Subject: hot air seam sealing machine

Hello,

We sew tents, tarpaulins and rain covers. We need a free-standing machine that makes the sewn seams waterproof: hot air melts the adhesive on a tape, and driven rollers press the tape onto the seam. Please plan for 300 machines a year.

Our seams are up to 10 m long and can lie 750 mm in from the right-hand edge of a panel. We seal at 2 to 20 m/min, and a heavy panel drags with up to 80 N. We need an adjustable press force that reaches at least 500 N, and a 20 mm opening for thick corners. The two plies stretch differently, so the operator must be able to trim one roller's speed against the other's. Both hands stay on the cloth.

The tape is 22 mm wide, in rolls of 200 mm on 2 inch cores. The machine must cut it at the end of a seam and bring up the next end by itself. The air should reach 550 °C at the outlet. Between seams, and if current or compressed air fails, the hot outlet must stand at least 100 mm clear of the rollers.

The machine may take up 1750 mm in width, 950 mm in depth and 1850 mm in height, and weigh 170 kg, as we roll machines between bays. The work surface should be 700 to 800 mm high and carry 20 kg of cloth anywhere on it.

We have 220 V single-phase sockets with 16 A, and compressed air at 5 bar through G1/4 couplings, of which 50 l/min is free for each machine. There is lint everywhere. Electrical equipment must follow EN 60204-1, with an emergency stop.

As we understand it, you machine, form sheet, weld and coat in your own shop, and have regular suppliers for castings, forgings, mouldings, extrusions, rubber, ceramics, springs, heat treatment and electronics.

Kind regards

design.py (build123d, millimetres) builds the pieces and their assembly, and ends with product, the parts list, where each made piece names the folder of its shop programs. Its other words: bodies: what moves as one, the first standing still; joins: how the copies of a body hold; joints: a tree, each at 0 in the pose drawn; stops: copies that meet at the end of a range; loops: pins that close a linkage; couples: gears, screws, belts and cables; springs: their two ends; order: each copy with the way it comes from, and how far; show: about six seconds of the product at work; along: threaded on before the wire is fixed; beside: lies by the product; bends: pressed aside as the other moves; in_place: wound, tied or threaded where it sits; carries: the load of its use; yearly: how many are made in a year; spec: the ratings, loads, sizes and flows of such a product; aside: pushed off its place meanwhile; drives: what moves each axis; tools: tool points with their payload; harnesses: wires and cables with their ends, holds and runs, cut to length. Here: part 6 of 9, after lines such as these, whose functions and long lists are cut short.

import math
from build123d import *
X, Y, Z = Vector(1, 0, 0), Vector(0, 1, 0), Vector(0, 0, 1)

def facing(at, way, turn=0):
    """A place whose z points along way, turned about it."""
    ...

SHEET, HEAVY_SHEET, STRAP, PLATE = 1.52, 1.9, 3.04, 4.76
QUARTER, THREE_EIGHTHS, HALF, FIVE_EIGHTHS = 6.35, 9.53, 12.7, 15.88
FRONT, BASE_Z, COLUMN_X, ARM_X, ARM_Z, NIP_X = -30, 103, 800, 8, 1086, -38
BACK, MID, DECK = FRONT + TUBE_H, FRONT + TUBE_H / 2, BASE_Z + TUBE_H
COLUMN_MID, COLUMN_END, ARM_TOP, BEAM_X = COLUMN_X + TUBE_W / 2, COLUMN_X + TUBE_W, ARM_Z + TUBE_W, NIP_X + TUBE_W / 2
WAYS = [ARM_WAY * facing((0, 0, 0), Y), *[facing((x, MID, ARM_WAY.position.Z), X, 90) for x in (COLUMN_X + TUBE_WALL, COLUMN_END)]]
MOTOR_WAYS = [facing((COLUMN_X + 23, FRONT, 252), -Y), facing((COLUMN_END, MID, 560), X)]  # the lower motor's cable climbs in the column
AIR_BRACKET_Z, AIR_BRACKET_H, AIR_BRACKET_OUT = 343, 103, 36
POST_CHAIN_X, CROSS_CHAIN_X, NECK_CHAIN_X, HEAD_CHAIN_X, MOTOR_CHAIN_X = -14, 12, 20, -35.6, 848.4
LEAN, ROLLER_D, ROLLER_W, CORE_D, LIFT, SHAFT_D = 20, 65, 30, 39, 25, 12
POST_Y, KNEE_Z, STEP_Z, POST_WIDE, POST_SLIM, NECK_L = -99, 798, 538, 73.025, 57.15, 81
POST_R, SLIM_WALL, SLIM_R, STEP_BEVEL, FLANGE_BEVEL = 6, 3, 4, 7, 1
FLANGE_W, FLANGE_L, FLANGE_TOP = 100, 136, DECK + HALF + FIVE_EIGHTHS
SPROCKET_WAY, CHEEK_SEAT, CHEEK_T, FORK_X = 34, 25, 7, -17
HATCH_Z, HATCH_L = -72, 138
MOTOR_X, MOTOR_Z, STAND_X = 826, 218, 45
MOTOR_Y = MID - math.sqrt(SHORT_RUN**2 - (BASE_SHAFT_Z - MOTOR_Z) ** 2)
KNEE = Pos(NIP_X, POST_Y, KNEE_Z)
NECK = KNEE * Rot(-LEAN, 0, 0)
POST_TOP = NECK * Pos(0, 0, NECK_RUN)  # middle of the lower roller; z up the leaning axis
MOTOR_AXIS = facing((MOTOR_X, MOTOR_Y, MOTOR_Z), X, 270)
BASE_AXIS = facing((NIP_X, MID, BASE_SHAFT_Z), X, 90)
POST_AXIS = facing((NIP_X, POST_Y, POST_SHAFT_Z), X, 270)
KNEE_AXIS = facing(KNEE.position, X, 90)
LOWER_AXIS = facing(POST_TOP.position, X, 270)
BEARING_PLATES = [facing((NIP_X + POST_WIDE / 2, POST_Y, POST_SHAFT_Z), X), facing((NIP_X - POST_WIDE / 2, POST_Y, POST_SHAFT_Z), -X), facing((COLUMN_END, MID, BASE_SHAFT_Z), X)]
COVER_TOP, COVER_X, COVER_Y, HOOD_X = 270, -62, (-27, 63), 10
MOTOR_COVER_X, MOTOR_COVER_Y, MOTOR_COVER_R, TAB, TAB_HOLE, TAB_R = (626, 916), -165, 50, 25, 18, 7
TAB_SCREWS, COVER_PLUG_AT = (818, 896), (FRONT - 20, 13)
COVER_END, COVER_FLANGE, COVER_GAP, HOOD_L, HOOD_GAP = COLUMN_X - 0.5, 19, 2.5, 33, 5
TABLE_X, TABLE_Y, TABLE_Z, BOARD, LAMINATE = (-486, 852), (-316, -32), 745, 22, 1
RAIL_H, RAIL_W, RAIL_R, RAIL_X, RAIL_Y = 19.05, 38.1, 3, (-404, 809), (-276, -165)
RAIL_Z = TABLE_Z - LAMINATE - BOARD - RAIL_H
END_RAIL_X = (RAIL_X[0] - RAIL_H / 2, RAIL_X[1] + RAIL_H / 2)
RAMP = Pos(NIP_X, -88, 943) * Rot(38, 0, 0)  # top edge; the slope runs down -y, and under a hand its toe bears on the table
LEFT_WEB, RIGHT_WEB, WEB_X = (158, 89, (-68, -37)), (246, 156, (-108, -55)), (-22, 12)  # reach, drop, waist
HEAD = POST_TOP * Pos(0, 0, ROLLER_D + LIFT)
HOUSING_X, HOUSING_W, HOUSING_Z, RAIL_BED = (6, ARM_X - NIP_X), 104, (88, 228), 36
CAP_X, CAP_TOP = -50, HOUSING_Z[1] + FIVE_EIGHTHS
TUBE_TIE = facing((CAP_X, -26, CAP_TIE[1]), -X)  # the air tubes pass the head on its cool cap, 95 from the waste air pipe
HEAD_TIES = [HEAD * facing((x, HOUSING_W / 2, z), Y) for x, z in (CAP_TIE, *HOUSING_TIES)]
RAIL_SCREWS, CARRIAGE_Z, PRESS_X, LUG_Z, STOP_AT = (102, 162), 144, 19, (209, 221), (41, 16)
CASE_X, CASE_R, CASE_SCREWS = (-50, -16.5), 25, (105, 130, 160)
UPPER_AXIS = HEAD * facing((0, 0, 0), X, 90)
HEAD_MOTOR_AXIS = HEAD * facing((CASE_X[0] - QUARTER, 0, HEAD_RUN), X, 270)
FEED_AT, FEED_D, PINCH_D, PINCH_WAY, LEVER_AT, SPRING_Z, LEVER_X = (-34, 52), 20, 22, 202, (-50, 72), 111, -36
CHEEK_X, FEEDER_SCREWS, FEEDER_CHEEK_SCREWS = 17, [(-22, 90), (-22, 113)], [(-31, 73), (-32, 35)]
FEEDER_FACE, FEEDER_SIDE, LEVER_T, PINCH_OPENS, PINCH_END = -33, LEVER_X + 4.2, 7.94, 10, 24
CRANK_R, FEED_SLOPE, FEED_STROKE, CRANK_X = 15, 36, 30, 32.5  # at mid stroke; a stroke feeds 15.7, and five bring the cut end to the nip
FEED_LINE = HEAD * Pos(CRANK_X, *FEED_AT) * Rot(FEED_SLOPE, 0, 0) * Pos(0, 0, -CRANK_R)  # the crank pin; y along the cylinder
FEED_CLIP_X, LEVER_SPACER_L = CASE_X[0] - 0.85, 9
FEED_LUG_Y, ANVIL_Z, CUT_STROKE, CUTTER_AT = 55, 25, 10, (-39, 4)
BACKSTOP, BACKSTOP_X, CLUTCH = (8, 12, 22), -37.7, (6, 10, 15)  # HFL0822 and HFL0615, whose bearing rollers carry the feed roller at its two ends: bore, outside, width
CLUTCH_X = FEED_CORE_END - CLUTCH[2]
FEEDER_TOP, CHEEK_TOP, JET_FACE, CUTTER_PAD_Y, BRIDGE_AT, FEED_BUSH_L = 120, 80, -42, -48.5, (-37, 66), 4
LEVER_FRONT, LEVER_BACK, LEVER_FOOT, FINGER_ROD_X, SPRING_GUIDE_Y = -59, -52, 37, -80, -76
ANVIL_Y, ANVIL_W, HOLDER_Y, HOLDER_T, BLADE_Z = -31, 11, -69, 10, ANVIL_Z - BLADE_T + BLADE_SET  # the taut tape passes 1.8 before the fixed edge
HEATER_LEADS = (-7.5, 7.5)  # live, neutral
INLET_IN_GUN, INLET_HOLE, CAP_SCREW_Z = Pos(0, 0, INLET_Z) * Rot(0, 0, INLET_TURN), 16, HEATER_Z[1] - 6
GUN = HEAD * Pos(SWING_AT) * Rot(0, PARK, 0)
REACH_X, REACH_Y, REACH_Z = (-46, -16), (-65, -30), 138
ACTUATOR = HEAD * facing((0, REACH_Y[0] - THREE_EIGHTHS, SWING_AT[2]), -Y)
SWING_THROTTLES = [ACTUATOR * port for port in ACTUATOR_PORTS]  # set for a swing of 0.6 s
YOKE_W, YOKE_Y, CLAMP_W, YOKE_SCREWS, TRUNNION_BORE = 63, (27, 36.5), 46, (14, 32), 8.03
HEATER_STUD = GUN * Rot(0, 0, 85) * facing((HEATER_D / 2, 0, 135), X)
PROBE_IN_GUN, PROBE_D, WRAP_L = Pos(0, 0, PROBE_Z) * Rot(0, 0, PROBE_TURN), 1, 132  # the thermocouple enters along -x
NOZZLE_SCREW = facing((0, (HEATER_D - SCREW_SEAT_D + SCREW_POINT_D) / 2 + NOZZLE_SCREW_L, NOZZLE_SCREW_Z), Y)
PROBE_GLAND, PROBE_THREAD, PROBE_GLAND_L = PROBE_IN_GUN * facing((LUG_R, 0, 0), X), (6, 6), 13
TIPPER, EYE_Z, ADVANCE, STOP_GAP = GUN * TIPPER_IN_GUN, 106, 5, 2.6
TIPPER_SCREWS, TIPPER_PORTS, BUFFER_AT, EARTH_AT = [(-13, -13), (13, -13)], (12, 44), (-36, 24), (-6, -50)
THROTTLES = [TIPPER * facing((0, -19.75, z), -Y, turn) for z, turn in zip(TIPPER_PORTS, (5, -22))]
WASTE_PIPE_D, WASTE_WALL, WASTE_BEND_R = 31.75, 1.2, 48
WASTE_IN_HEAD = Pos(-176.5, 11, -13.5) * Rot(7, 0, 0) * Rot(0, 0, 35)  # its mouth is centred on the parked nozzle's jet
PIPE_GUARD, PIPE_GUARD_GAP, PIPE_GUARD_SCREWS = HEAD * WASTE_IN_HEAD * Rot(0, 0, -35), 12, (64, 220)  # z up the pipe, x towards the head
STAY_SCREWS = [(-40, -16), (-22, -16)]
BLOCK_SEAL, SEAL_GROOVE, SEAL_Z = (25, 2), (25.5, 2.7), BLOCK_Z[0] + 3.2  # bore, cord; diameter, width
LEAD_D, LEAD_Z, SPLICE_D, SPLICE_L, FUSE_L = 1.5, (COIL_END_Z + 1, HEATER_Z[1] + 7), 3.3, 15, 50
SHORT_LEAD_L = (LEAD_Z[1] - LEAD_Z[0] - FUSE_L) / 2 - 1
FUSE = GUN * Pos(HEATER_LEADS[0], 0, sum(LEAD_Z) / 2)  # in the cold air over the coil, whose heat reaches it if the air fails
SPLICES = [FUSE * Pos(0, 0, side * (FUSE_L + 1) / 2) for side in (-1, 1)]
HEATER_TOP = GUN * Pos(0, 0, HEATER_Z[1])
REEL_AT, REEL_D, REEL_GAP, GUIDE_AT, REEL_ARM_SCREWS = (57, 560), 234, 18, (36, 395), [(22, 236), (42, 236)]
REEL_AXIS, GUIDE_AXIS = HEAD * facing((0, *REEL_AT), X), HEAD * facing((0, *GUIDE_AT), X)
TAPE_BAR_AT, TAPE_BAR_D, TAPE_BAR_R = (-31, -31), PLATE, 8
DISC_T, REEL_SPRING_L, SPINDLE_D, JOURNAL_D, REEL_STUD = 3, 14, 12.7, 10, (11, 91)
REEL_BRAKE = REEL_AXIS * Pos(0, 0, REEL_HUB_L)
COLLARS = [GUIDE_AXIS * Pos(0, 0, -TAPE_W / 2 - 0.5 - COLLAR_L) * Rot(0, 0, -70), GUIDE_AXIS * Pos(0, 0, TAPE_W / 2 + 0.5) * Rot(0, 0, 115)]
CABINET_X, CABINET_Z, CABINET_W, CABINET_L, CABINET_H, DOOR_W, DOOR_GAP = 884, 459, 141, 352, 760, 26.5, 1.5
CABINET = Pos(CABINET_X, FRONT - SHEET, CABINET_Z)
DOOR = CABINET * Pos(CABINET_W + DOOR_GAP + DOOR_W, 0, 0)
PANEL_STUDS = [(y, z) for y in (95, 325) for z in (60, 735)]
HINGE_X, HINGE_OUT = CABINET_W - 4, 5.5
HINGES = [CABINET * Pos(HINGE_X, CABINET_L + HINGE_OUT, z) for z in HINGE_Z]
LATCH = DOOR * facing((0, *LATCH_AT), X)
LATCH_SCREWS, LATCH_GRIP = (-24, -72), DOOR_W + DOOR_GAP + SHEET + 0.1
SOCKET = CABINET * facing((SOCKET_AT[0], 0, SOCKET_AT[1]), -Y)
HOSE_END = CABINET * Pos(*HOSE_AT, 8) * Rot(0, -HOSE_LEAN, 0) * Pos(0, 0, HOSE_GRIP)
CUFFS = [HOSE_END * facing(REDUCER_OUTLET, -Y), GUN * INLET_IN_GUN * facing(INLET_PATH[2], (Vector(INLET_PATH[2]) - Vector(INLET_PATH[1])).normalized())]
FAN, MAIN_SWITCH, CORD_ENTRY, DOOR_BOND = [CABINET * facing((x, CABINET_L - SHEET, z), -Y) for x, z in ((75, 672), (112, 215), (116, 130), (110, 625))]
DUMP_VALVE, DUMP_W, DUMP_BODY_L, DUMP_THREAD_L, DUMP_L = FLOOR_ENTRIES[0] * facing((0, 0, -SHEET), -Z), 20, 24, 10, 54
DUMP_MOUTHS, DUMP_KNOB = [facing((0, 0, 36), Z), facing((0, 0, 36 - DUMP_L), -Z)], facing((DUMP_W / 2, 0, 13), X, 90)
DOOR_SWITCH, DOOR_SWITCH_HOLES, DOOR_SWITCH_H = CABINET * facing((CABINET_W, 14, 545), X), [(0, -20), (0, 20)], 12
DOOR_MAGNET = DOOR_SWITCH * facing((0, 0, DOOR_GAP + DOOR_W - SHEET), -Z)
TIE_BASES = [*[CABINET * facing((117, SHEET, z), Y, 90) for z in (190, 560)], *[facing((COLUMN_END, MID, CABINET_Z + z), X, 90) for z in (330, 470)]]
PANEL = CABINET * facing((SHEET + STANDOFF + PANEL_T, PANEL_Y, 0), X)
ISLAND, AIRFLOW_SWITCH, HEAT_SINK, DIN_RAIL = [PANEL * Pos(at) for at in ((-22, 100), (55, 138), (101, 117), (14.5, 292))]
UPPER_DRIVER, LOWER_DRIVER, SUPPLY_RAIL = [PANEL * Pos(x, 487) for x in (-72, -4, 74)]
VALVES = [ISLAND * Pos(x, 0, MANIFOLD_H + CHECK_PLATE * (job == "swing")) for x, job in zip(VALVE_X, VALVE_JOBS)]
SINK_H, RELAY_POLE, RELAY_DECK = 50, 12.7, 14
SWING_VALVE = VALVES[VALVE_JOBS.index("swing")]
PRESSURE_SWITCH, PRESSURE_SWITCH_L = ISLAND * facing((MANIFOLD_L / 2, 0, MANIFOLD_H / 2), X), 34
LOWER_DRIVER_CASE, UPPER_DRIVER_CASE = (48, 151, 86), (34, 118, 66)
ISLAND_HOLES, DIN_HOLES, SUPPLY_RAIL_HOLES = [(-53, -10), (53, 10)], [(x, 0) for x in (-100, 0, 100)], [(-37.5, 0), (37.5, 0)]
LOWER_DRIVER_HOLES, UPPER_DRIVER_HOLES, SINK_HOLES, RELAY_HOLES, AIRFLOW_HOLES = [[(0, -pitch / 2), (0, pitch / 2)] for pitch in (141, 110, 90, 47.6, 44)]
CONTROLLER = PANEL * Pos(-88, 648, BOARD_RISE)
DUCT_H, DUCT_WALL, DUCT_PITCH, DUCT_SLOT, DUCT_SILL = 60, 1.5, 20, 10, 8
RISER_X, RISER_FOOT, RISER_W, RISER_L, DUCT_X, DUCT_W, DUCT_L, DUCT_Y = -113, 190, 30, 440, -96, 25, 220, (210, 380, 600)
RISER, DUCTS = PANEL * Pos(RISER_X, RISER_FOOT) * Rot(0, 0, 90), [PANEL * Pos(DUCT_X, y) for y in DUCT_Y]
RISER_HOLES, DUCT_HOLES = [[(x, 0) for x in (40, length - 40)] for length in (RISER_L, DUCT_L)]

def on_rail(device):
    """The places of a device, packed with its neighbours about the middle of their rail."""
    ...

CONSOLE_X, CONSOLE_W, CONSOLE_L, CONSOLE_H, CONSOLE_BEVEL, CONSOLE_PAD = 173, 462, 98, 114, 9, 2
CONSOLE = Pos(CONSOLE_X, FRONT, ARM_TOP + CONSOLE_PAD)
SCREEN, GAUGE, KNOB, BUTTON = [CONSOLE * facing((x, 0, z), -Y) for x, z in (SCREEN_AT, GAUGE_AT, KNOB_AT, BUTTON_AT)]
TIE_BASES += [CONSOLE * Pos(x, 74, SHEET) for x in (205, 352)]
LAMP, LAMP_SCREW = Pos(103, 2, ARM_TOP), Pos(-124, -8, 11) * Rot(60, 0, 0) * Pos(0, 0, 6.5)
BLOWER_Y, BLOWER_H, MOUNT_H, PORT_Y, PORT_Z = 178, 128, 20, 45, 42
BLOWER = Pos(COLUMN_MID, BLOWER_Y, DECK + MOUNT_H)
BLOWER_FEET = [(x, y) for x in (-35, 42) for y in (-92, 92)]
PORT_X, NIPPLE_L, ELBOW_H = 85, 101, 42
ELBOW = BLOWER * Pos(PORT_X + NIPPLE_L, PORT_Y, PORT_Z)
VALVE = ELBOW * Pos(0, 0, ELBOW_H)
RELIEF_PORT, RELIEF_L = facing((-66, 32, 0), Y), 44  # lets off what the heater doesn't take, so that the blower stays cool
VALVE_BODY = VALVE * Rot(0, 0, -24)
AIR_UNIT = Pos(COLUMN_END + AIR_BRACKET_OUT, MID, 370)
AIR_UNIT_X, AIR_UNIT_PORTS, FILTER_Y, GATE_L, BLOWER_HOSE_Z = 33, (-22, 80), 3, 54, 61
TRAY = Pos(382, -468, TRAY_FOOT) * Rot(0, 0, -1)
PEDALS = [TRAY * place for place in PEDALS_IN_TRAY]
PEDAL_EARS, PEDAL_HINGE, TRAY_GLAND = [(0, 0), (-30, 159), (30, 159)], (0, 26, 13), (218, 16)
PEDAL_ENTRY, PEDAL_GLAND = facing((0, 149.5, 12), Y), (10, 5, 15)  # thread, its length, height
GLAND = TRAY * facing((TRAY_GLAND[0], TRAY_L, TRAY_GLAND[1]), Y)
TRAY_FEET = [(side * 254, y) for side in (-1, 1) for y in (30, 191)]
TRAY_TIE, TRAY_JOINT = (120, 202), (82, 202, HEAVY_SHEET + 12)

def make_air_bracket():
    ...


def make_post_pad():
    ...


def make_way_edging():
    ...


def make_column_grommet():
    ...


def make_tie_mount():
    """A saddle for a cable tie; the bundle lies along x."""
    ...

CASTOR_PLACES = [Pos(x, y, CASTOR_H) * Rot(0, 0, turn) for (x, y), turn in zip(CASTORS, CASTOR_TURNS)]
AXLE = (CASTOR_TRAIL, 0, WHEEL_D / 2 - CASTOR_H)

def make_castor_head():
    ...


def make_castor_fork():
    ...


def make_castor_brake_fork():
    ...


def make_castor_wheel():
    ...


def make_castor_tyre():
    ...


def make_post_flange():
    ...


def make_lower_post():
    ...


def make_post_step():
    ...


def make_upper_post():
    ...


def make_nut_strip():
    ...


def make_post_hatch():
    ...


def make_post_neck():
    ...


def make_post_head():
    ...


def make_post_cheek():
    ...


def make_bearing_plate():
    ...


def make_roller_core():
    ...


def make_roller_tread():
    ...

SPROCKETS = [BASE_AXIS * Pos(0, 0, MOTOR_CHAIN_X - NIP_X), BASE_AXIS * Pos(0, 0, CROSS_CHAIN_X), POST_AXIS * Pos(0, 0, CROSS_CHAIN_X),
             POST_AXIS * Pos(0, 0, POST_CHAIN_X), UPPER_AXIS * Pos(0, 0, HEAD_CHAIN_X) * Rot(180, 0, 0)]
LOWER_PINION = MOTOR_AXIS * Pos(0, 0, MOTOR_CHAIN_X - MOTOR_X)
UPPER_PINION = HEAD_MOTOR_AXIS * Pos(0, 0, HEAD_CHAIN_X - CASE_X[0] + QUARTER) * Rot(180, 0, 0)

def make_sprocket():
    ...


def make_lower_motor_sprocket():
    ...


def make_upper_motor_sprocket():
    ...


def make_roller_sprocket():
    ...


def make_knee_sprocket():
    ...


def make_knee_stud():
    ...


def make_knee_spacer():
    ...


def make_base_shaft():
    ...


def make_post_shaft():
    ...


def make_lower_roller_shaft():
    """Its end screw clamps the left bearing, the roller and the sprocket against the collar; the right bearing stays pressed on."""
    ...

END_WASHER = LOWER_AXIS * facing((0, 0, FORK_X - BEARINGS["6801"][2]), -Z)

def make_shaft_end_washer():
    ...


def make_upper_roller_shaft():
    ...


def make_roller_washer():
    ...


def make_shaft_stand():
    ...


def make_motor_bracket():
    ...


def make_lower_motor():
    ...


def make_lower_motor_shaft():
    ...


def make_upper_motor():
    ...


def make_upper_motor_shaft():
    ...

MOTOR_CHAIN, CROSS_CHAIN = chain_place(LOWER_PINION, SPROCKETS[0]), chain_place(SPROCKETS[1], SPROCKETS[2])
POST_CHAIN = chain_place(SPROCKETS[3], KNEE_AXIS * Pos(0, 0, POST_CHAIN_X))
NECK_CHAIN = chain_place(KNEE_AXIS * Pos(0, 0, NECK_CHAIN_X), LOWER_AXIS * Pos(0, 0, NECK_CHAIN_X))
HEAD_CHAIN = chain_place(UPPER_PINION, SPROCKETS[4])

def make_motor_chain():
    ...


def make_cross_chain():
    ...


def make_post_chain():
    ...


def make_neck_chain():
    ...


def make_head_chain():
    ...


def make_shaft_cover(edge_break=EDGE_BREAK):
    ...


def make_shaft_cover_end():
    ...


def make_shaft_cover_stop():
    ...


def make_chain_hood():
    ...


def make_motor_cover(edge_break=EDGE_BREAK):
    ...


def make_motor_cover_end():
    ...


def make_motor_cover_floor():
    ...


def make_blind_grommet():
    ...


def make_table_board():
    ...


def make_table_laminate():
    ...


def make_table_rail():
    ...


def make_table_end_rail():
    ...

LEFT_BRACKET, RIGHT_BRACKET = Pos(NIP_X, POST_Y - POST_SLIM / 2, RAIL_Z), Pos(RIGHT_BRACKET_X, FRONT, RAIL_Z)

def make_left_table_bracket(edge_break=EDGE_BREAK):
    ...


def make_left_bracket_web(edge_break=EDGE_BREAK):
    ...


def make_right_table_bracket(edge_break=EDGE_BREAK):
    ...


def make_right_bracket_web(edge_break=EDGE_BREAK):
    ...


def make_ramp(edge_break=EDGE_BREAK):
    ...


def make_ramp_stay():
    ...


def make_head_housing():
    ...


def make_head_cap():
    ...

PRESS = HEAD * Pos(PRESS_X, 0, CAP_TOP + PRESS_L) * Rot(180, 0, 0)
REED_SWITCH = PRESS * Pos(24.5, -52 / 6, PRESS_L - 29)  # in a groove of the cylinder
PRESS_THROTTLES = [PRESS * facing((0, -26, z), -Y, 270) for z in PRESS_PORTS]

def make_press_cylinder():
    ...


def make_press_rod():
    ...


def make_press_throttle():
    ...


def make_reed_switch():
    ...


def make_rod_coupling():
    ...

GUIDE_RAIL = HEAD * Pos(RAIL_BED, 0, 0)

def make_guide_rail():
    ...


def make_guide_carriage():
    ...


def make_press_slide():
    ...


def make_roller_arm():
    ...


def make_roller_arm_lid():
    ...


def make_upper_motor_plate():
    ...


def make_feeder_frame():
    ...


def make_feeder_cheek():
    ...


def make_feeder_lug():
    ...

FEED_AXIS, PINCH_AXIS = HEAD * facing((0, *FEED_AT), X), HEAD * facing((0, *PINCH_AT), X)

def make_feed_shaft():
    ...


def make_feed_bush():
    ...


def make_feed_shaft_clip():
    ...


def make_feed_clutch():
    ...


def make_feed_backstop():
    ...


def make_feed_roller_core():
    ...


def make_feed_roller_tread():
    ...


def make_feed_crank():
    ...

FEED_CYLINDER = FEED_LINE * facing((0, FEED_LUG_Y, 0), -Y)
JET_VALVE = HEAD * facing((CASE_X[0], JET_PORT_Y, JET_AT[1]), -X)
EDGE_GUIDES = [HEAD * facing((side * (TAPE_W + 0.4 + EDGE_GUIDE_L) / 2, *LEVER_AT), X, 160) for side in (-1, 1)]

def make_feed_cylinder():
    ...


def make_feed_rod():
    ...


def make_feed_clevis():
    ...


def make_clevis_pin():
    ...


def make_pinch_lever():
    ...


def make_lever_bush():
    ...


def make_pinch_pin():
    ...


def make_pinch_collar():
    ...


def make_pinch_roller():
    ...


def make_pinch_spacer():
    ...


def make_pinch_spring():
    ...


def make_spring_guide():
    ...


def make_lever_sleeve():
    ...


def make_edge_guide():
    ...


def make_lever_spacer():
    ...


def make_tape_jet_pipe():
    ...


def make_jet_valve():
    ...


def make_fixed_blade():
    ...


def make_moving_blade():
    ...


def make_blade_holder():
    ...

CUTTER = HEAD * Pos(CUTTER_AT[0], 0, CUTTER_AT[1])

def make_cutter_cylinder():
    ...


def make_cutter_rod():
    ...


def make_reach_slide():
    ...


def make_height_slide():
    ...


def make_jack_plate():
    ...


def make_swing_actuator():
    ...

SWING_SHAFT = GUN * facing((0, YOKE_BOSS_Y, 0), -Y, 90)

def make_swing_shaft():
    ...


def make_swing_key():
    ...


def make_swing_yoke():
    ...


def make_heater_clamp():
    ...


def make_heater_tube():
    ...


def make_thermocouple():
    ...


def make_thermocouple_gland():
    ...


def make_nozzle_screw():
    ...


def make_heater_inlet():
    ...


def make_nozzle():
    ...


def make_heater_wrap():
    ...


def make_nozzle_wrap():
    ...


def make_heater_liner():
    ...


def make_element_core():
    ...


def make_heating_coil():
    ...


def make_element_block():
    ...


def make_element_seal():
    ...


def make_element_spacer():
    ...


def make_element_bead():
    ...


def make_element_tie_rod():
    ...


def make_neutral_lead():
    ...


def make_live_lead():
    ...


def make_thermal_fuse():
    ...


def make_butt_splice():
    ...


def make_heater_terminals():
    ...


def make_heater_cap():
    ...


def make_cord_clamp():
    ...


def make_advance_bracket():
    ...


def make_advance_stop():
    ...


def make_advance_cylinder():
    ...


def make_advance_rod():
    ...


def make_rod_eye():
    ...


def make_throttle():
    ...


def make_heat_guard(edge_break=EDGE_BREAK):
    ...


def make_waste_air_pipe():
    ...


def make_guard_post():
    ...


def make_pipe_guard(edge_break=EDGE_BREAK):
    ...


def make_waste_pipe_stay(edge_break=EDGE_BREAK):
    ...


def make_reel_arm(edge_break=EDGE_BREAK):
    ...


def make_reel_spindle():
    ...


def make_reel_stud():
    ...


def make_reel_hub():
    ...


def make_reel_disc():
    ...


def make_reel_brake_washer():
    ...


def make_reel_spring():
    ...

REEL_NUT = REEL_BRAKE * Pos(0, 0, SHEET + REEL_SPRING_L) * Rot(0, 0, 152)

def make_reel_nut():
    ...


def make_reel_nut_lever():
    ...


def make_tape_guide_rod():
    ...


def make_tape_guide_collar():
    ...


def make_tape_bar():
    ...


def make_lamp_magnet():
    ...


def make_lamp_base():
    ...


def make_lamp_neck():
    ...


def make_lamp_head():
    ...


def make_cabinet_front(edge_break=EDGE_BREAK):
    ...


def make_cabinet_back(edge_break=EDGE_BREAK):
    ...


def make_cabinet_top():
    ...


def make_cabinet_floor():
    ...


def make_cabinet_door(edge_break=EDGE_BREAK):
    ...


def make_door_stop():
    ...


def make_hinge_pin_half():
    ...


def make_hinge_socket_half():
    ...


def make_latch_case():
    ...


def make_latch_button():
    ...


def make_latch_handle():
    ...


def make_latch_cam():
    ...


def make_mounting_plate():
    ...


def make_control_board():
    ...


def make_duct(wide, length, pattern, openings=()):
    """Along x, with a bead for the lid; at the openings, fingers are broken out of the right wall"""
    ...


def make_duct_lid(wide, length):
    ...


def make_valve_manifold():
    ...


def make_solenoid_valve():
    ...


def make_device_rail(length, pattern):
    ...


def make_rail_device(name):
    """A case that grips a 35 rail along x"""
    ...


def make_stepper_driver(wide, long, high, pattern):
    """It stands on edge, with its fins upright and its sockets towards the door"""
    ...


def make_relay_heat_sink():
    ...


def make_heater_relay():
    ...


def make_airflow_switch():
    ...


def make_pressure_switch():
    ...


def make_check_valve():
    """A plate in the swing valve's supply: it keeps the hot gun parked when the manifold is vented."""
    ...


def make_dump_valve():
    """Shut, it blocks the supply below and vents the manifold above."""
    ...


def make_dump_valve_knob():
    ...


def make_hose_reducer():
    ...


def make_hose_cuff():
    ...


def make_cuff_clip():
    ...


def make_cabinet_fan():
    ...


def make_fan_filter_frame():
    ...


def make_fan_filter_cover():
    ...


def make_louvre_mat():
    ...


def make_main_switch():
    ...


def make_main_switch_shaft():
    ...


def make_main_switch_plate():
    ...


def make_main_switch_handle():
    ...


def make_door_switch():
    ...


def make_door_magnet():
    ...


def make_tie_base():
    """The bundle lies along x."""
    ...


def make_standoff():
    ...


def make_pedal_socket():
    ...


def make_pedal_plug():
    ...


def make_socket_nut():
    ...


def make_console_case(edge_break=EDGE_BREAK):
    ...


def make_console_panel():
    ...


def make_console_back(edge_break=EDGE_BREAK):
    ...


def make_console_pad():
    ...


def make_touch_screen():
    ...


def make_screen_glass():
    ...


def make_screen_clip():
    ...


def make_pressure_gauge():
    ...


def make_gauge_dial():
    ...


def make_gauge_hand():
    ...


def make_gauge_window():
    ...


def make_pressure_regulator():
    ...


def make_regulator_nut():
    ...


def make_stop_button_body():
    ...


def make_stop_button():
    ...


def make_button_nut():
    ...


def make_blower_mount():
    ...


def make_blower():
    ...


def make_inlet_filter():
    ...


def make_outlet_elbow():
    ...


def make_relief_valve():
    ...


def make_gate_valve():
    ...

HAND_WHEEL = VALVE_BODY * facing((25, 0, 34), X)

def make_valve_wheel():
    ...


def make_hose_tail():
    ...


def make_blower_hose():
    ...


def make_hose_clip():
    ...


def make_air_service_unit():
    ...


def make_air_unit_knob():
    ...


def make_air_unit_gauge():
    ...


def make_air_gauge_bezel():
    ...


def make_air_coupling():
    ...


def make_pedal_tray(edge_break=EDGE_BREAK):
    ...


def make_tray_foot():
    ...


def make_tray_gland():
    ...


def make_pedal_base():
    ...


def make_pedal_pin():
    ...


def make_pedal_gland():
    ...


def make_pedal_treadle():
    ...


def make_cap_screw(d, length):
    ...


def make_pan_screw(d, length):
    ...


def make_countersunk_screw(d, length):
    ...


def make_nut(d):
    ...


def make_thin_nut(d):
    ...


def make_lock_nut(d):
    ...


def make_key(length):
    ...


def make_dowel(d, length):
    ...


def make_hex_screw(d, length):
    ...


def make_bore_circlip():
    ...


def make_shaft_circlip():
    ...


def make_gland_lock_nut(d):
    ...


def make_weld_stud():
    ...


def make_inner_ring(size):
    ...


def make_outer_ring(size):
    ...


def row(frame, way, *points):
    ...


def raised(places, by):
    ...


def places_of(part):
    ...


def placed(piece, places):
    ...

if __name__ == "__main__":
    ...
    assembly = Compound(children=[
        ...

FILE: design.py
        Pos(COLUMN_END, MID, AIR_BRACKET_Z) * make_air_bracket(),  # Air bracket-1
        Pos(NIP_X, POST_Y, DECK) * make_post_pad(),  # Post pad-1
        *placed(make_way_edging(), WAYS),  # Way edging
        *placed(make_column_grommet(), MOTOR_WAYS),  # Column grommet
        *placed(make_tie_mount(), [*HEAD_TIES, TRAY * Pos(*TRAY_TIE, HEAVY_SHEET), HEAD * TUBE_TIE]),  # Tie mount
        *placed(make_castor_head(), CASTOR_PLACES),  # Castor head
        *placed(make_castor_fork(), CASTOR_PLACES[:2]),  # Castor fork
        *placed(make_castor_brake_fork(), CASTOR_PLACES[2:]),  # Castor brake fork
        *placed(make_castor_wheel(), [place * facing(AXLE, Y) for place in CASTOR_PLACES]),  # Castor wheel
        *placed(make_castor_tyre(), [place * facing(AXLE, Y) for place in CASTOR_PLACES]),  # Castor tyre
        Pos(NIP_X, POST_Y, DECK + HALF) * make_post_flange(),  # Post flange-1
        Pos(NIP_X, POST_Y, FLANGE_TOP) * make_lower_post(),  # Lower post-1
        Pos(NIP_X, POST_Y, STEP_Z) * make_post_step(),  # Post step-1
        KNEE * make_upper_post(),  # Upper post-1
        Pos(NIP_X, POST_Y - POST_SLIM / 2 + SLIM_WALL, 0) * make_nut_strip(),  # Nut strip-1
        KNEE * Pos(POST_SLIM / 2, 0, HATCH_Z) * make_post_hatch(),  # Post hatch-1
        NECK * make_post_neck(),  # Post neck-1
        POST_TOP * make_post_head(),  # Post head-1
        POST_TOP * Pos(CHEEK_SEAT, 0, 0) * make_post_cheek(),  # Post cheek-1
        *placed(make_bearing_plate(), BEARING_PLATES),  # Bearing plate
        *placed(make_roller_core(), [LOWER_AXIS, UPPER_AXIS]),  # Roller core
        *placed(make_roller_tread(), [LOWER_AXIS, UPPER_AXIS]),  # Roller tread
        *placed(make_sprocket(), SPROCKETS),  # Sprocket
        LOWER_PINION * make_lower_motor_sprocket(),  # Lower motor sprocket-1
        UPPER_PINION * make_upper_motor_sprocket(),  # Upper motor sprocket-1
        LOWER_AXIS * Pos(0, 0, NECK_CHAIN_X) * make_roller_sprocket(),  # Roller sprocket-1
        KNEE_AXIS * make_knee_sprocket(),  # Knee sprocket-1
        facing(KNEE.position, X) * make_knee_stud(),  # Knee stud-1
        KNEE_AXIS * make_knee_spacer(),  # Knee spacer-1
        BASE_AXIS * make_base_shaft(),  # Base shaft-1
        POST_AXIS * make_post_shaft(),  # Post shaft-1
        LOWER_AXIS * make_lower_roller_shaft(),  # Lower roller shaft-1
        END_WASHER * make_shaft_end_washer(),  # Shaft end washer-1
        UPPER_AXIS * make_upper_roller_shaft(),  # Upper roller shaft-1
        UPPER_AXIS * Pos(0, 0, ROLLER_W / 2 + 0.5) * make_roller_washer(),  # Roller washer-1
        Pos(STAND_X, MID, DECK) * make_shaft_stand(),  # Shaft stand-1
        Pos(MOTOR_X, MOTOR_Y, DECK) * make_motor_bracket(),  # Motor bracket-1
        MOTOR_AXIS * make_lower_motor(),  # Lower motor-1
        MOTOR_AXIS * make_lower_motor_shaft(),  # Lower motor shaft-1
        HEAD_MOTOR_AXIS * make_upper_motor(),  # Upper motor-1
        HEAD_MOTOR_AXIS * make_upper_motor_shaft(),  # Upper motor shaft-1
        MOTOR_CHAIN[0] * make_motor_chain(),  # Motor chain-1
        CROSS_CHAIN[0] * make_cross_chain(),  # Cross chain-1
        POST_CHAIN[0] * make_post_chain(),  # Post chain-1
        NECK_CHAIN[0] * make_neck_chain(),  # Neck chain-1
        HEAD_CHAIN[0] * make_head_chain(),  # Head chain-1
        Pos(0, 0, DECK) * make_shaft_cover(),  # Shaft cover-1
        Pos(COVER_X, 0, DECK) * make_shaft_cover_end(),  # Shaft cover end-1
        Pos(COVER_END, 0, DECK) * make_shaft_cover_stop(),  # Shaft cover stop-1
        Pos(0, COVER_Y[0], COVER_TOP) * make_chain_hood(),  # Chain hood-1
        Pos(COLUMN_X, 0, DECK) * make_motor_cover(),  # Motor cover-1
        *placed(make_motor_cover_end(), [Pos(x, 0, DECK) for x in (MOTOR_COVER_X[0], MOTOR_COVER_X[1] - SHEET)]),  # Motor cover end
        Pos(COLUMN_X, 0, DECK + 0.3) * make_motor_cover_floor(),  # Motor cover floor-1
        *placed(make_blind_grommet(), [facing((x, COVER_PLUG_AT[0], DECK + COVER_PLUG_AT[1]), way) for x, way in zip(MOTOR_COVER_X, (-X, X))]),  # Blind grommet
        Pos(0, 0, RAIL_Z + RAIL_H) * make_table_board(),  # Table board-1
        Pos(0, 0, TABLE_Z - LAMINATE) * make_table_laminate(),  # Table laminate-1
        *placed(make_table_rail(), [Pos(0, y, RAIL_Z) for y in RAIL_Y]),  # Table rail
        *placed(make_table_end_rail(), [Pos(x, 0, RAIL_Z) for x in END_RAIL_X]),  # Table end rail
        LEFT_BRACKET * make_left_table_bracket(),  # Left table bracket-1
        LEFT_BRACKET * Pos(WEB_X[0], 0, 0) * make_left_bracket_web(),  # Left bracket web-1
        RIGHT_BRACKET * make_right_table_bracket(),  # Right table bracket-1
        RIGHT_BRACKET * Pos(WEB_X[1], 0, 0) * make_right_bracket_web(),  # Right bracket web-1
        RAMP * make_ramp(),  # Ramp-1
        POST_TOP * make_ramp_stay(),  # Ramp stay-1
        HEAD * make_head_housing(),  # Head housing-1
        HEAD * Pos(0, 0, HOUSING_Z[1]) * make_head_cap(),  # Head cap-1
        PRESS * make_press_cylinder(),  # Press cylinder-1
        PRESS * make_press_rod(),  # Press rod-1
        *placed(make_press_throttle(), PRESS_THROTTLES),  # Press throttle
        REED_SWITCH * make_reed_switch(),  # Reed switch-1
        HEAD * Pos(PRESS_X, 0, LUG_Z[1]) * make_rod_coupling(),  # Rod coupling-1
        GUIDE_RAIL * make_guide_rail(),  # Guide rail-1
        GUIDE_RAIL * Pos(0, 0, CARRIAGE_Z) * make_guide_carriage(),  # Guide carriage-1
        HEAD * make_press_slide(),  # Press slide-1
        HEAD * make_roller_arm(),  # Roller arm-1
        HEAD * Pos(CASE_X[0], 0, 0) * make_roller_arm_lid(),  # Roller arm lid-1
        HEAD * Pos(CASE_X[0], 0, 0) * make_upper_motor_plate(),  # Upper motor plate-1
        HEAD * make_feeder_frame(),  # Feeder frame-1
        HEAD * Pos(CHEEK_X, 0, 0) * make_feeder_cheek(),  # Feeder cheek-1
        FEED_LINE * Pos(0, FEED_LUG_Y, 0) * make_feeder_lug(),  # Feeder lug-1
        FEED_AXIS * Rot(0, 0, FEED_SLOPE) * make_feed_shaft(),  # Feed shaft-1
        *placed(make_feed_bush(), [FEED_AXIS * Pos(0, 0, x) for x in (BACKSTOP_X - 0.1 - FEED_BUSH_L, CHEEK_X)]),  # Feed bush
        FEED_AXIS * Pos(0, 0, FEED_CLIP_X) * make_feed_shaft_clip(),  # Feed shaft clip-1
        FEED_AXIS * Pos(0, 0, CLUTCH_X) * make_feed_clutch(),  # Feed clutch-1
        FEED_AXIS * Pos(0, 0, BACKSTOP_X) * make_feed_backstop(),  # Feed backstop-1
        FEED_AXIS * make_feed_roller_core(),  # Feed roller core-1
        FEED_AXIS * make_feed_roller_tread(),  # Feed roller tread-1
        FEED_LINE * Pos(0, 0, CRANK_R) * make_feed_crank(),  # Feed crank-1
        FEED_CYLINDER * make_feed_cylinder(),  # Feed cylinder-1
        FEED_CYLINDER * make_feed_rod(),  # Feed rod-1
        FEED_LINE * make_feed_clevis(),  # Feed clevis-1
        FEED_LINE * facing((-6, 0, 0), X) * make_clevis_pin(),  # Clevis pin-1
        HEAD * Pos(LEVER_X, 0, 0) * make_pinch_lever(),  # Pinch lever-1
        PINCH_AXIS * make_pinch_pin(),  # Pinch pin-1
        PINCH_AXIS * make_pinch_roller(),  # Pinch roller-1
        PINCH_AXIS * make_pinch_spacer(),  # Pinch spacer-1
        PINCH_AXIS * make_pinch_collar(),  # Pinch collar-1
        HEAD * facing((0, *LEVER_AT), X) * make_lever_bush(),  # Lever bush-1
        HEAD * facing((LEVER_X, FEEDER_FACE, SPRING_Z), -Y) * make_pinch_spring(),  # Pinch spring-1
        HEAD * facing((LEVER_X, SPRING_GUIDE_Y, SPRING_Z), -Y) * make_spring_guide(),  # Spring guide-1
        HEAD * facing((0, *LEVER_AT), X) * make_lever_sleeve(),  # Lever sleeve-1
        HEAD * facing((CHEEK_X + PLATE, *LEVER_AT), X) * make_lever_spacer(),  # Lever spacer-1
        HEAD * make_tape_jet_pipe(),  # Tape jet pipe-1
        JET_VALVE * make_jet_valve(),  # Jet valve-1
        *placed(make_edge_guide(), EDGE_GUIDES),  # Edge guide
        HEAD * Pos(0, ANVIL_Y, ANVIL_Z) * make_fixed_blade(),  # Fixed blade-1
        HEAD * Pos(0, HOLDER_Y, BLADE_Z) * make_moving_blade(),  # Moving blade-1
        HEAD * Pos(0, HOLDER_Y, 0) * make_blade_holder(),  # Blade holder-1
        CUTTER * make_cutter_cylinder(),  # Cutter cylinder-1
        CUTTER * make_cutter_rod(),  # Cutter rod-1
        HEAD * make_reach_slide(),  # Reach slide-1
        ACTUATOR * make_height_slide(),  # Height slide-1
        HEAD * Pos(0, 0, REACH_Z) * make_jack_plate(),  # Jack plate-1
        ACTUATOR * make_swing_actuator(),  # Swing actuator-1
        SWING_SHAFT * make_swing_shaft(),  # Swing shaft-1
        SWING_SHAFT * make_swing_key(),  # Swing key-1
        GUN * make_swing_yoke(),  # Swing yoke-1
        GUN * make_heater_clamp(),  # Heater clamp-1
        GUN * make_heater_tube(),  # Heater tube-1
        GUN * INLET_IN_GUN * make_heater_inlet(),  # Heater inlet-1
        GUN * make_nozzle(),  # Nozzle-1
        GUN * make_heater_wrap(),  # Heater wrap-1
        GUN * PROBE_IN_GUN * make_thermocouple(),  # Thermocouple-1
        GUN * PROBE_GLAND * make_thermocouple_gland(),  # Thermocouple gland-1
        GUN * NOZZLE_SCREW * make_nozzle_screw(),  # Nozzle screw-1
        GUN * make_nozzle_wrap(),  # Nozzle wrap-1
        GUN * make_heater_liner(),  # Heater liner-1
        GUN * make_element_core(),  # Element core-1
        GUN * make_heating_coil(),  # Heating coil-1
        GUN * make_element_block(),  # Element block-1
        GUN * Pos(0, 0, SEAL_Z) * make_element_seal(),  # Element seal-1

        GUN * make_element_spacer(),  # Element spacer-1
        GUN * make_element_bead(),  # Element bead-1
        GUN * make_element_tie_rod(),  # Element tie rod-1
        GUN * Pos(HEATER_LEADS[1], 0, LEAD_Z[0]) * make_neutral_lead(),  # Neutral lead-1
        *placed(make_live_lead(), [GUN * Pos(HEATER_LEADS[0], 0, z) for z in (LEAD_Z[0], LEAD_Z[1] - SHORT_LEAD_L)]),  # Live lead
        FUSE * make_thermal_fuse(),  # Thermal fuse-1
        *placed(make_butt_splice(), SPLICES),  # Butt splice
        HEATER_TOP * make_heater_terminals(),  # Heater terminals-1
        HEATER_TOP * make_heater_cap(),  # Heater cap-1
        HEATER_TOP * make_cord_clamp(),  # Cord clamp-1
        HEATER_STUD * make_weld_stud(),  # Heater stud-1
        TIPPER * make_advance_bracket(),  # Advance bracket-1
        GUN * facing((-YOKE_W / 2, *BUFFER_AT), X) * make_advance_stop(),  # Advance stop-1
        TIPPER * make_advance_cylinder(),  # Advance cylinder-1
        TIPPER * make_advance_rod(),  # Advance rod-1
        TIPPER * Pos(0, 0, EYE_Z) * make_rod_eye(),  # Rod eye-1
        *placed(make_throttle(), THROTTLES + SWING_THROTTLES),  # Throttle
        GUN * make_heat_guard(),  # Heat guard-1
        HEAD * WASTE_IN_HEAD * make_waste_air_pipe(),  # Waste air pipe-1
        *placed(make_guard_post(), row(PIPE_GUARD, -X, *[(-WASTE_PIPE_D / 2, 0, z) for z in PIPE_GUARD_SCREWS])),  # Guard post
        PIPE_GUARD * make_pipe_guard(),  # Pipe guard-1
        HEAD * Pos(0, STAY_SCREWS[0][1], CAP_TOP) * make_waste_pipe_stay(),  # Waste pipe stay-1
        HEAD * Pos(CAP_X, 0, 0) * make_reel_arm(),  # Reel arm-1
        REEL_AXIS * make_reel_spindle(),  # Reel spindle-1
        REEL_AXIS * make_reel_stud(),  # Reel stud-1
        *placed(make_reel_hub(), [REEL_AXIS * Rot(turn, 0, 0) for turn in (180, 0)]),  # Reel hub
        *placed(make_reel_disc(), [REEL_AXIS * Pos(0, 0, z) for z in (-REEL_GAP / 2 - DISC_T, REEL_GAP / 2)]),  # Reel disc
        REEL_BRAKE * make_reel_brake_washer(),  # Reel brake washer-1
        REEL_BRAKE * Pos(0, 0, SHEET) * make_reel_spring(),  # Reel spring-1
        REEL_NUT * make_reel_nut(),  # Reel nut-1
        REEL_NUT * make_reel_nut_lever(),  # Reel nut lever-1
        GUIDE_AXIS * make_tape_guide_rod(),  # Tape guide rod-1
        *placed(make_tape_guide_collar(), COLLARS),  # Tape guide collar
        HEAD * Pos(*TAPE_BAR_AT, CAP_TOP) * make_tape_bar(),  # Tape bar-1
        LAMP * make_lamp_magnet(),  # Lamp magnet-1
        LAMP * make_lamp_base(),  # Lamp base-1
        LAMP * make_lamp_neck(),  # Lamp neck-1
        LAMP * Pos(36, -230, 17) * make_lamp_head(),  # Lamp head-1
        CABINET * make_cabinet_front(),  # Cabinet front-1
        CABINET * make_cabinet_back(),  # Cabinet back-1
        CABINET * Pos(0, 0, CABINET_H) * make_cabinet_top(),  # Cabinet top-1
        CABINET * make_cabinet_floor(),  # Cabinet floor-1
        CABINET * make_louvre_mat(),  # Louvre mat-1
        DOOR * make_cabinet_door(),  # Cabinet door-1
        CABINET * Pos(HINGE_X, CABINET_L + HINGE_OUT, 0) * make_door_stop(),  # Door stop-1
        *placed(make_hinge_pin_half(), HINGES),  # Hinge pin half
        *placed(make_hinge_socket_half(), HINGES),  # Hinge socket half
        LATCH * make_latch_case(),  # Latch case-1
        LATCH * Pos(0, -56, 5) * make_latch_button(),  # Latch button-1
        LATCH * make_latch_handle(),  # Latch handle-1
        LATCH * Pos(0, 0, -LATCH_GRIP) * make_latch_cam(),  # Latch cam-1
        PANEL * make_mounting_plate(),  # Mounting plate-1
        ISLAND * make_valve_manifold(),  # Valve manifold-1
        *placed(make_solenoid_valve(), VALVES),  # Solenoid valve
        DIN_RAIL * make_device_rail(222, DIN_HOLES),  # Device rail-1
        SUPPLY_RAIL * make_device_rail(102, SUPPLY_RAIL_HOLES),  # Short rail-1
        *placed(make_rail_device("Rail end clamp"), on_rail("Rail end clamp")),  # Rail end clamp
        *placed(make_rail_device("Earth terminals"), on_rail("Earth terminals")),  # Earth terminals
        *placed(make_rail_device("Blower relay"), on_rail("Blower relay")),  # Blower relay
        *placed(make_rail_device("Drive relay"), on_rail("Drive relay")),  # Drive relay
        *placed(make_rail_device("Control supply"), on_rail("Control supply")),  # Control supply
        *placed(make_rail_device("Contactor"), on_rail("Contactor")),  # Contactor
        *placed(make_rail_device("Neutral terminals"), on_rail("Neutral terminals")),  # Neutral terminals
        *placed(make_rail_device("Live terminals"), on_rail("Live terminals")),  # Live terminals
        *placed(make_rail_device("Blower breaker"), on_rail("Blower breaker")),  # Blower breaker
        *placed(make_rail_device("Circuit breaker"), on_rail("Circuit breaker")),  # Circuit breaker
        *placed(make_rail_device("Motor supply"), on_rail("Motor supply")),  # Motor supply
        LOWER_DRIVER * make_stepper_driver(*LOWER_DRIVER_CASE, LOWER_DRIVER_HOLES),  # Lower driver-1
        UPPER_DRIVER * make_stepper_driver(*UPPER_DRIVER_CASE, UPPER_DRIVER_HOLES),  # Upper driver-1
        HEAT_SINK * make_relay_heat_sink(),  # Relay heat sink-1
        HEAT_SINK * Pos(0, 0, SINK_H) * make_heater_relay(),  # Heater relay-1
        AIRFLOW_SWITCH * make_airflow_switch(),  # Airflow switch-1
        PRESSURE_SWITCH * make_pressure_switch(),  # Pressure switch-1
        SWING_VALVE * make_check_valve(),  # Check valve-1
        DUMP_VALVE * make_dump_valve(),  # Dump valve-1
        DUMP_VALVE * DUMP_KNOB * make_dump_valve_knob(),  # Dump valve knob-1
        CONTROLLER * make_control_board(),  # Control board-1
        RISER * make_duct(RISER_W, RISER_L, RISER_HOLES, [y - RISER_FOOT for y in DUCT_Y]),  # Riser duct-1
        RISER * Pos(0, 0, DUCT_H) * make_duct_lid(RISER_W, RISER_L),  # Riser lid-1
        *placed(make_duct(DUCT_W, DUCT_L, DUCT_HOLES), DUCTS),  # Cross duct
        *placed(make_duct_lid(DUCT_W, DUCT_L), raised(DUCTS, DUCT_H)),  # Duct lid
        FAN * make_cabinet_fan(),  # Cabinet fan-1
        FAN * make_fan_filter_frame(),  # Fan filter frame-1
        FAN * make_fan_filter_cover(),  # Fan filter cover-1
        MAIN_SWITCH * make_main_switch(),  # Main switch-1
        MAIN_SWITCH * make_main_switch_shaft(),  # Main switch shaft-1
        MAIN_SWITCH * make_main_switch_plate(),  # Main switch plate-1
        MAIN_SWITCH * make_main_switch_handle(),  # Main switch handle-1
        DOOR_SWITCH * make_door_switch(),  # Door switch-1
        DOOR_MAGNET * make_door_magnet(),  # Door magnet-1
        *placed(make_tie_base(), TIE_BASES),  # Tie base
        HOSE_END * make_hose_reducer(),  # Hose reducer-1
        *placed(make_hose_cuff(), CUFFS),  # Hose cuff
        *placed(make_cuff_clip(), CUFFS),  # Cuff clip
        *placed(make_standoff(), [CABINET * facing((SHEET, y, z), X) for y, z in PANEL_STUDS]),  # Standoff
        SOCKET * make_pedal_socket(),  # Pedal socket-1
        SOCKET * make_pedal_plug(),  # Pedal plug-1
        SOCKET * Pos(0, 0, -SHEET - 3) * make_socket_nut(),  # Socket nut-1
        CONSOLE * make_console_case(),  # Console case-1
        CONSOLE * make_console_panel(),  # Console panel-1
        CONSOLE * Pos(0, CONSOLE_L, 0) * make_console_back(),  # Console back-1
        CONSOLE * make_console_pad(),  # Console pad-1
        SCREEN * make_touch_screen(),  # Touch screen-1
        SCREEN * make_screen_glass(),  # Screen glass-1
        *placed(make_screen_clip(), [SCREEN * Pos(x, 0, -SHEET) for x in (-45, 45)]),  # Screen clip
        GAUGE * make_pressure_gauge(),  # Pressure gauge-1
        GAUGE * make_gauge_dial(),  # Gauge dial-1
        GAUGE * Rot(0, 0, 225) * make_gauge_hand(),  # Gauge hand-1
        GAUGE * make_gauge_window(),  # Gauge window-1
        KNOB * make_pressure_regulator(),  # Pressure regulator-1
        KNOB * Rot(0, 0, 30) * make_regulator_nut(),  # Regulator nut-1
        BUTTON * make_stop_button_body(),  # Stop button body-1
        BUTTON * make_stop_button(),  # Stop button-1
        BUTTON * Pos(0, 0, -SHEET - 6) * make_button_nut(),  # Button nut-1
        *placed(make_blower_mount(), [BLOWER * Pos(x, y, -MOUNT_H) for x, y in BLOWER_FEET]),  # Blower mount
        BLOWER * make_blower(),  # Blower-1
        BLOWER * facing((PORT_X, -PORT_Y, PORT_Z), X) * make_inlet_filter(),  # Inlet filter-1
        ELBOW * make_outlet_elbow(),  # Outlet elbow-1
        ELBOW * RELIEF_PORT * make_relief_valve(),  # Relief valve-1
        VALVE_BODY * make_gate_valve(),  # Gate valve-1
        HAND_WHEEL * make_valve_wheel(),  # Valve wheel-1
        VALVE * Pos(0, 0, GATE_L) * make_hose_tail(),  # Hose tail-1
        VALVE * Pos(0, 0, BLOWER_HOSE_Z) * make_blower_hose(),  # Blower hose-1
        *placed(make_hose_clip(), [VALVE * Pos(0, 0, BLOWER_HOSE_Z + 11), HOSE_END * Pos(0, 0, -13) * Rot(0, 0, 180)]),  # Hose clip
        AIR_UNIT * make_air_service_unit(),  # Air service unit-1
        AIR_UNIT * Pos(AIR_UNIT_X, FILTER_Y, 22) * make_air_unit_knob(),  # Air unit knob-1
        AIR_UNIT * facing((AIR_UNIT_X + 22, FILTER_Y, 0), X) * make_air_unit_gauge(),  # Air unit gauge-1
        AIR_UNIT * facing((AIR_UNIT_X + 42, FILTER_Y, 0), X) * make_air_gauge_bezel(),  # Air gauge bezel-1
        AIR_UNIT * facing((AIR_UNIT_X, AIR_UNIT_PORTS[0], 0), -Y) * make_air_coupling(),  # Air coupling-1
        TRAY * make_pedal_tray(),  # Pedal tray-1
        *placed(make_tray_foot(), [TRAY * Pos(x, y, 0) for x, y in TRAY_FEET]),  # Tray foot
        GLAND * make_tray_gland(),  # Tray gland-1
        GLAND * Pos(0, 0, -HEAVY_SHEET - 5) * make_gland_lock_nut(12),  # Gland nut-1
        *placed(make_pedal_base(), PEDALS),  # Pedal base
        *placed(make_pedal_gland(), [pedal * PEDAL_ENTRY for pedal in PEDALS]),  # Pedal gland
        *placed(make_pedal_pin(), [pedal * facing(PEDAL_HINGE, X) for pedal in PEDALS]),  # Pedal pin
        *placed(make_pedal_treadle(), PEDALS),  # Pedal treadle
        *placed(make_inner_ring("6001"), places_of("Bearing 6001 inner ring")),  # Bearing 6001 inner ring
        *placed(make_outer_ring("6001"), places_of("Bearing 6001 outer ring")),  # Bearing 6001 outer ring
        *placed(make_inner_ring("6801"), places_of("Bearing 6801 inner ring")),  # Bearing 6801 inner ring
        *placed(make_outer_ring("6801"), places_of("Bearing 6801 outer ring")),  # Bearing 6801 outer ring
        *placed(make_cap_screw(3, 8), places_of("Cap screw M3x8")),  # Cap screw M3x8
        *placed(make_cap_screw(3, 16), places_of("Cap screw M3x16")),  # Cap screw M3x16
        *placed(make_cap_screw(3, 25), places_of("Cap screw M3x25")),  # Cap screw M3x25
        *placed(make_cap_screw(3, 30), places_of("Cap screw M3x30")),  # Cap screw M3x30
        *placed(make_cap_screw(3, 40), places_of("Cap screw M3x40")),  # Cap screw M3x40
        *placed(make_cap_screw(4, 8), places_of("Cap screw M4x8")),  # Cap screw M4x8
        *placed(make_cap_screw(4, 10), places_of("Cap screw M4x10")),  # Cap screw M4x10
        *placed(make_cap_screw(4, 12), places_of("Cap screw M4x12")),  # Cap screw M4x12
        *placed(make_cap_screw(4, 16), places_of("Cap screw M4x16")),  # Cap screw M4x16
        *placed(make_cap_screw(4, 30), places_of("Cap screw M4x30")),  # Cap screw M4x30
        *placed(make_cap_screw(4, 35), places_of("Cap screw M4x35")),  # Cap screw M4x35
        *placed(make_cap_screw(5, 10), places_of("Cap screw M5x10")),  # Cap screw M5x10
        *placed(make_cap_screw(5, 12), places_of("Cap screw M5x12")),  # Cap screw M5x12
        *placed(make_cap_screw(5, 16), places_of("Cap screw M5x16")),  # Cap screw M5x16
        *placed(make_cap_screw(5, 25), places_of("Cap screw M5x25")),  # Cap screw M5x25
        *placed(make_cap_screw(6, 12), places_of("Cap screw M6x12")),  # Cap screw M6x12
        *placed(make_cap_screw(6, 16), places_of("Cap screw M6x16")),  # Cap screw M6x16
        *placed(make_cap_screw(6, 20), places_of("Cap screw M6x20")),  # Cap screw M6x20
        *placed(make_cap_screw(6, 30), places_of("Cap screw M6x30")),  # Cap screw M6x30
        *placed(make_cap_screw(6, 80), places_of("Cap screw M6x80")),  # Cap screw M6x80
        *placed(make_cap_screw(8, 12), places_of("Cap screw M8x12")),  # Cap screw M8x12
        *placed(make_cap_screw(8, 30), places_of("Cap screw M8x30")),  # Cap screw M8x30
        *placed(make_countersunk_screw(3, 10), places_of("Countersunk screw M3x10")),  # Countersunk screw M3x10
        *placed(make_countersunk_screw(6, 30), places_of("Countersunk screw M6x30")),  # Countersunk screw M6x30
        *placed(make_countersunk_screw(6, 35), places_of("Countersunk screw M6x35")),  # Countersunk screw M6x35
        *placed(make_dowel(3, 10), places_of("Dowel 3x10")),  # Dowel 3x10
        *placed(make_dowel(4, 12), places_of("Dowel 4x12")),  # Dowel 4x12
        *placed(make_dowel(4, 20), places_of("Dowel 4x20")),  # Dowel 4x20
        *placed(make_dowel(4, 35), places_of("Dowel 4x35")),  # Dowel 4x35
        *placed(make_dowel(5, 16), places_of("Dowel 5x16")),  # Dowel 5x16
        *placed(make_bore_circlip(), places_of("Bore circlip 28")),  # Bore circlip 28
        *placed(make_shaft_circlip(), places_of("Shaft circlip 12")),  # Shaft circlip 12
        *placed(make_hex_screw(5, 12), places_of("Hex screw M5x12")),  # Hex screw M5x12
        *placed(make_key(12), places_of("Key 4x4x12")),  # Key 4x4x12
        *placed(make_key(36), places_of("Key 4x4x36")),  # Key 4x4x36
        *placed(make_lock_nut(5), places_of("Lock nut M5")),  # Lock nut M5
        *placed(make_lock_nut(6), places_of("Lock nut M6")),  # Lock nut M6
        *placed(make_nut(3), places_of("Nut M3")),  # Nut M3
        *placed(make_nut(4), places_of("Nut M4")),  # Nut M4
        *placed(make_nut(5), places_of("Nut M5")),  # Nut M5
        *placed(make_thin_nut(5), places_of("Thin nut M5")),  # Thin nut M5
        *placed(make_nut(6), places_of("Nut M6")),  # Nut M6
        *placed(make_pan_screw(3, 5), places_of("Pan screw M3x5")),  # Pan screw M3x5
        *placed(make_pan_screw(3, 6), places_of("Pan screw M3x6")),  # Pan screw M3x6
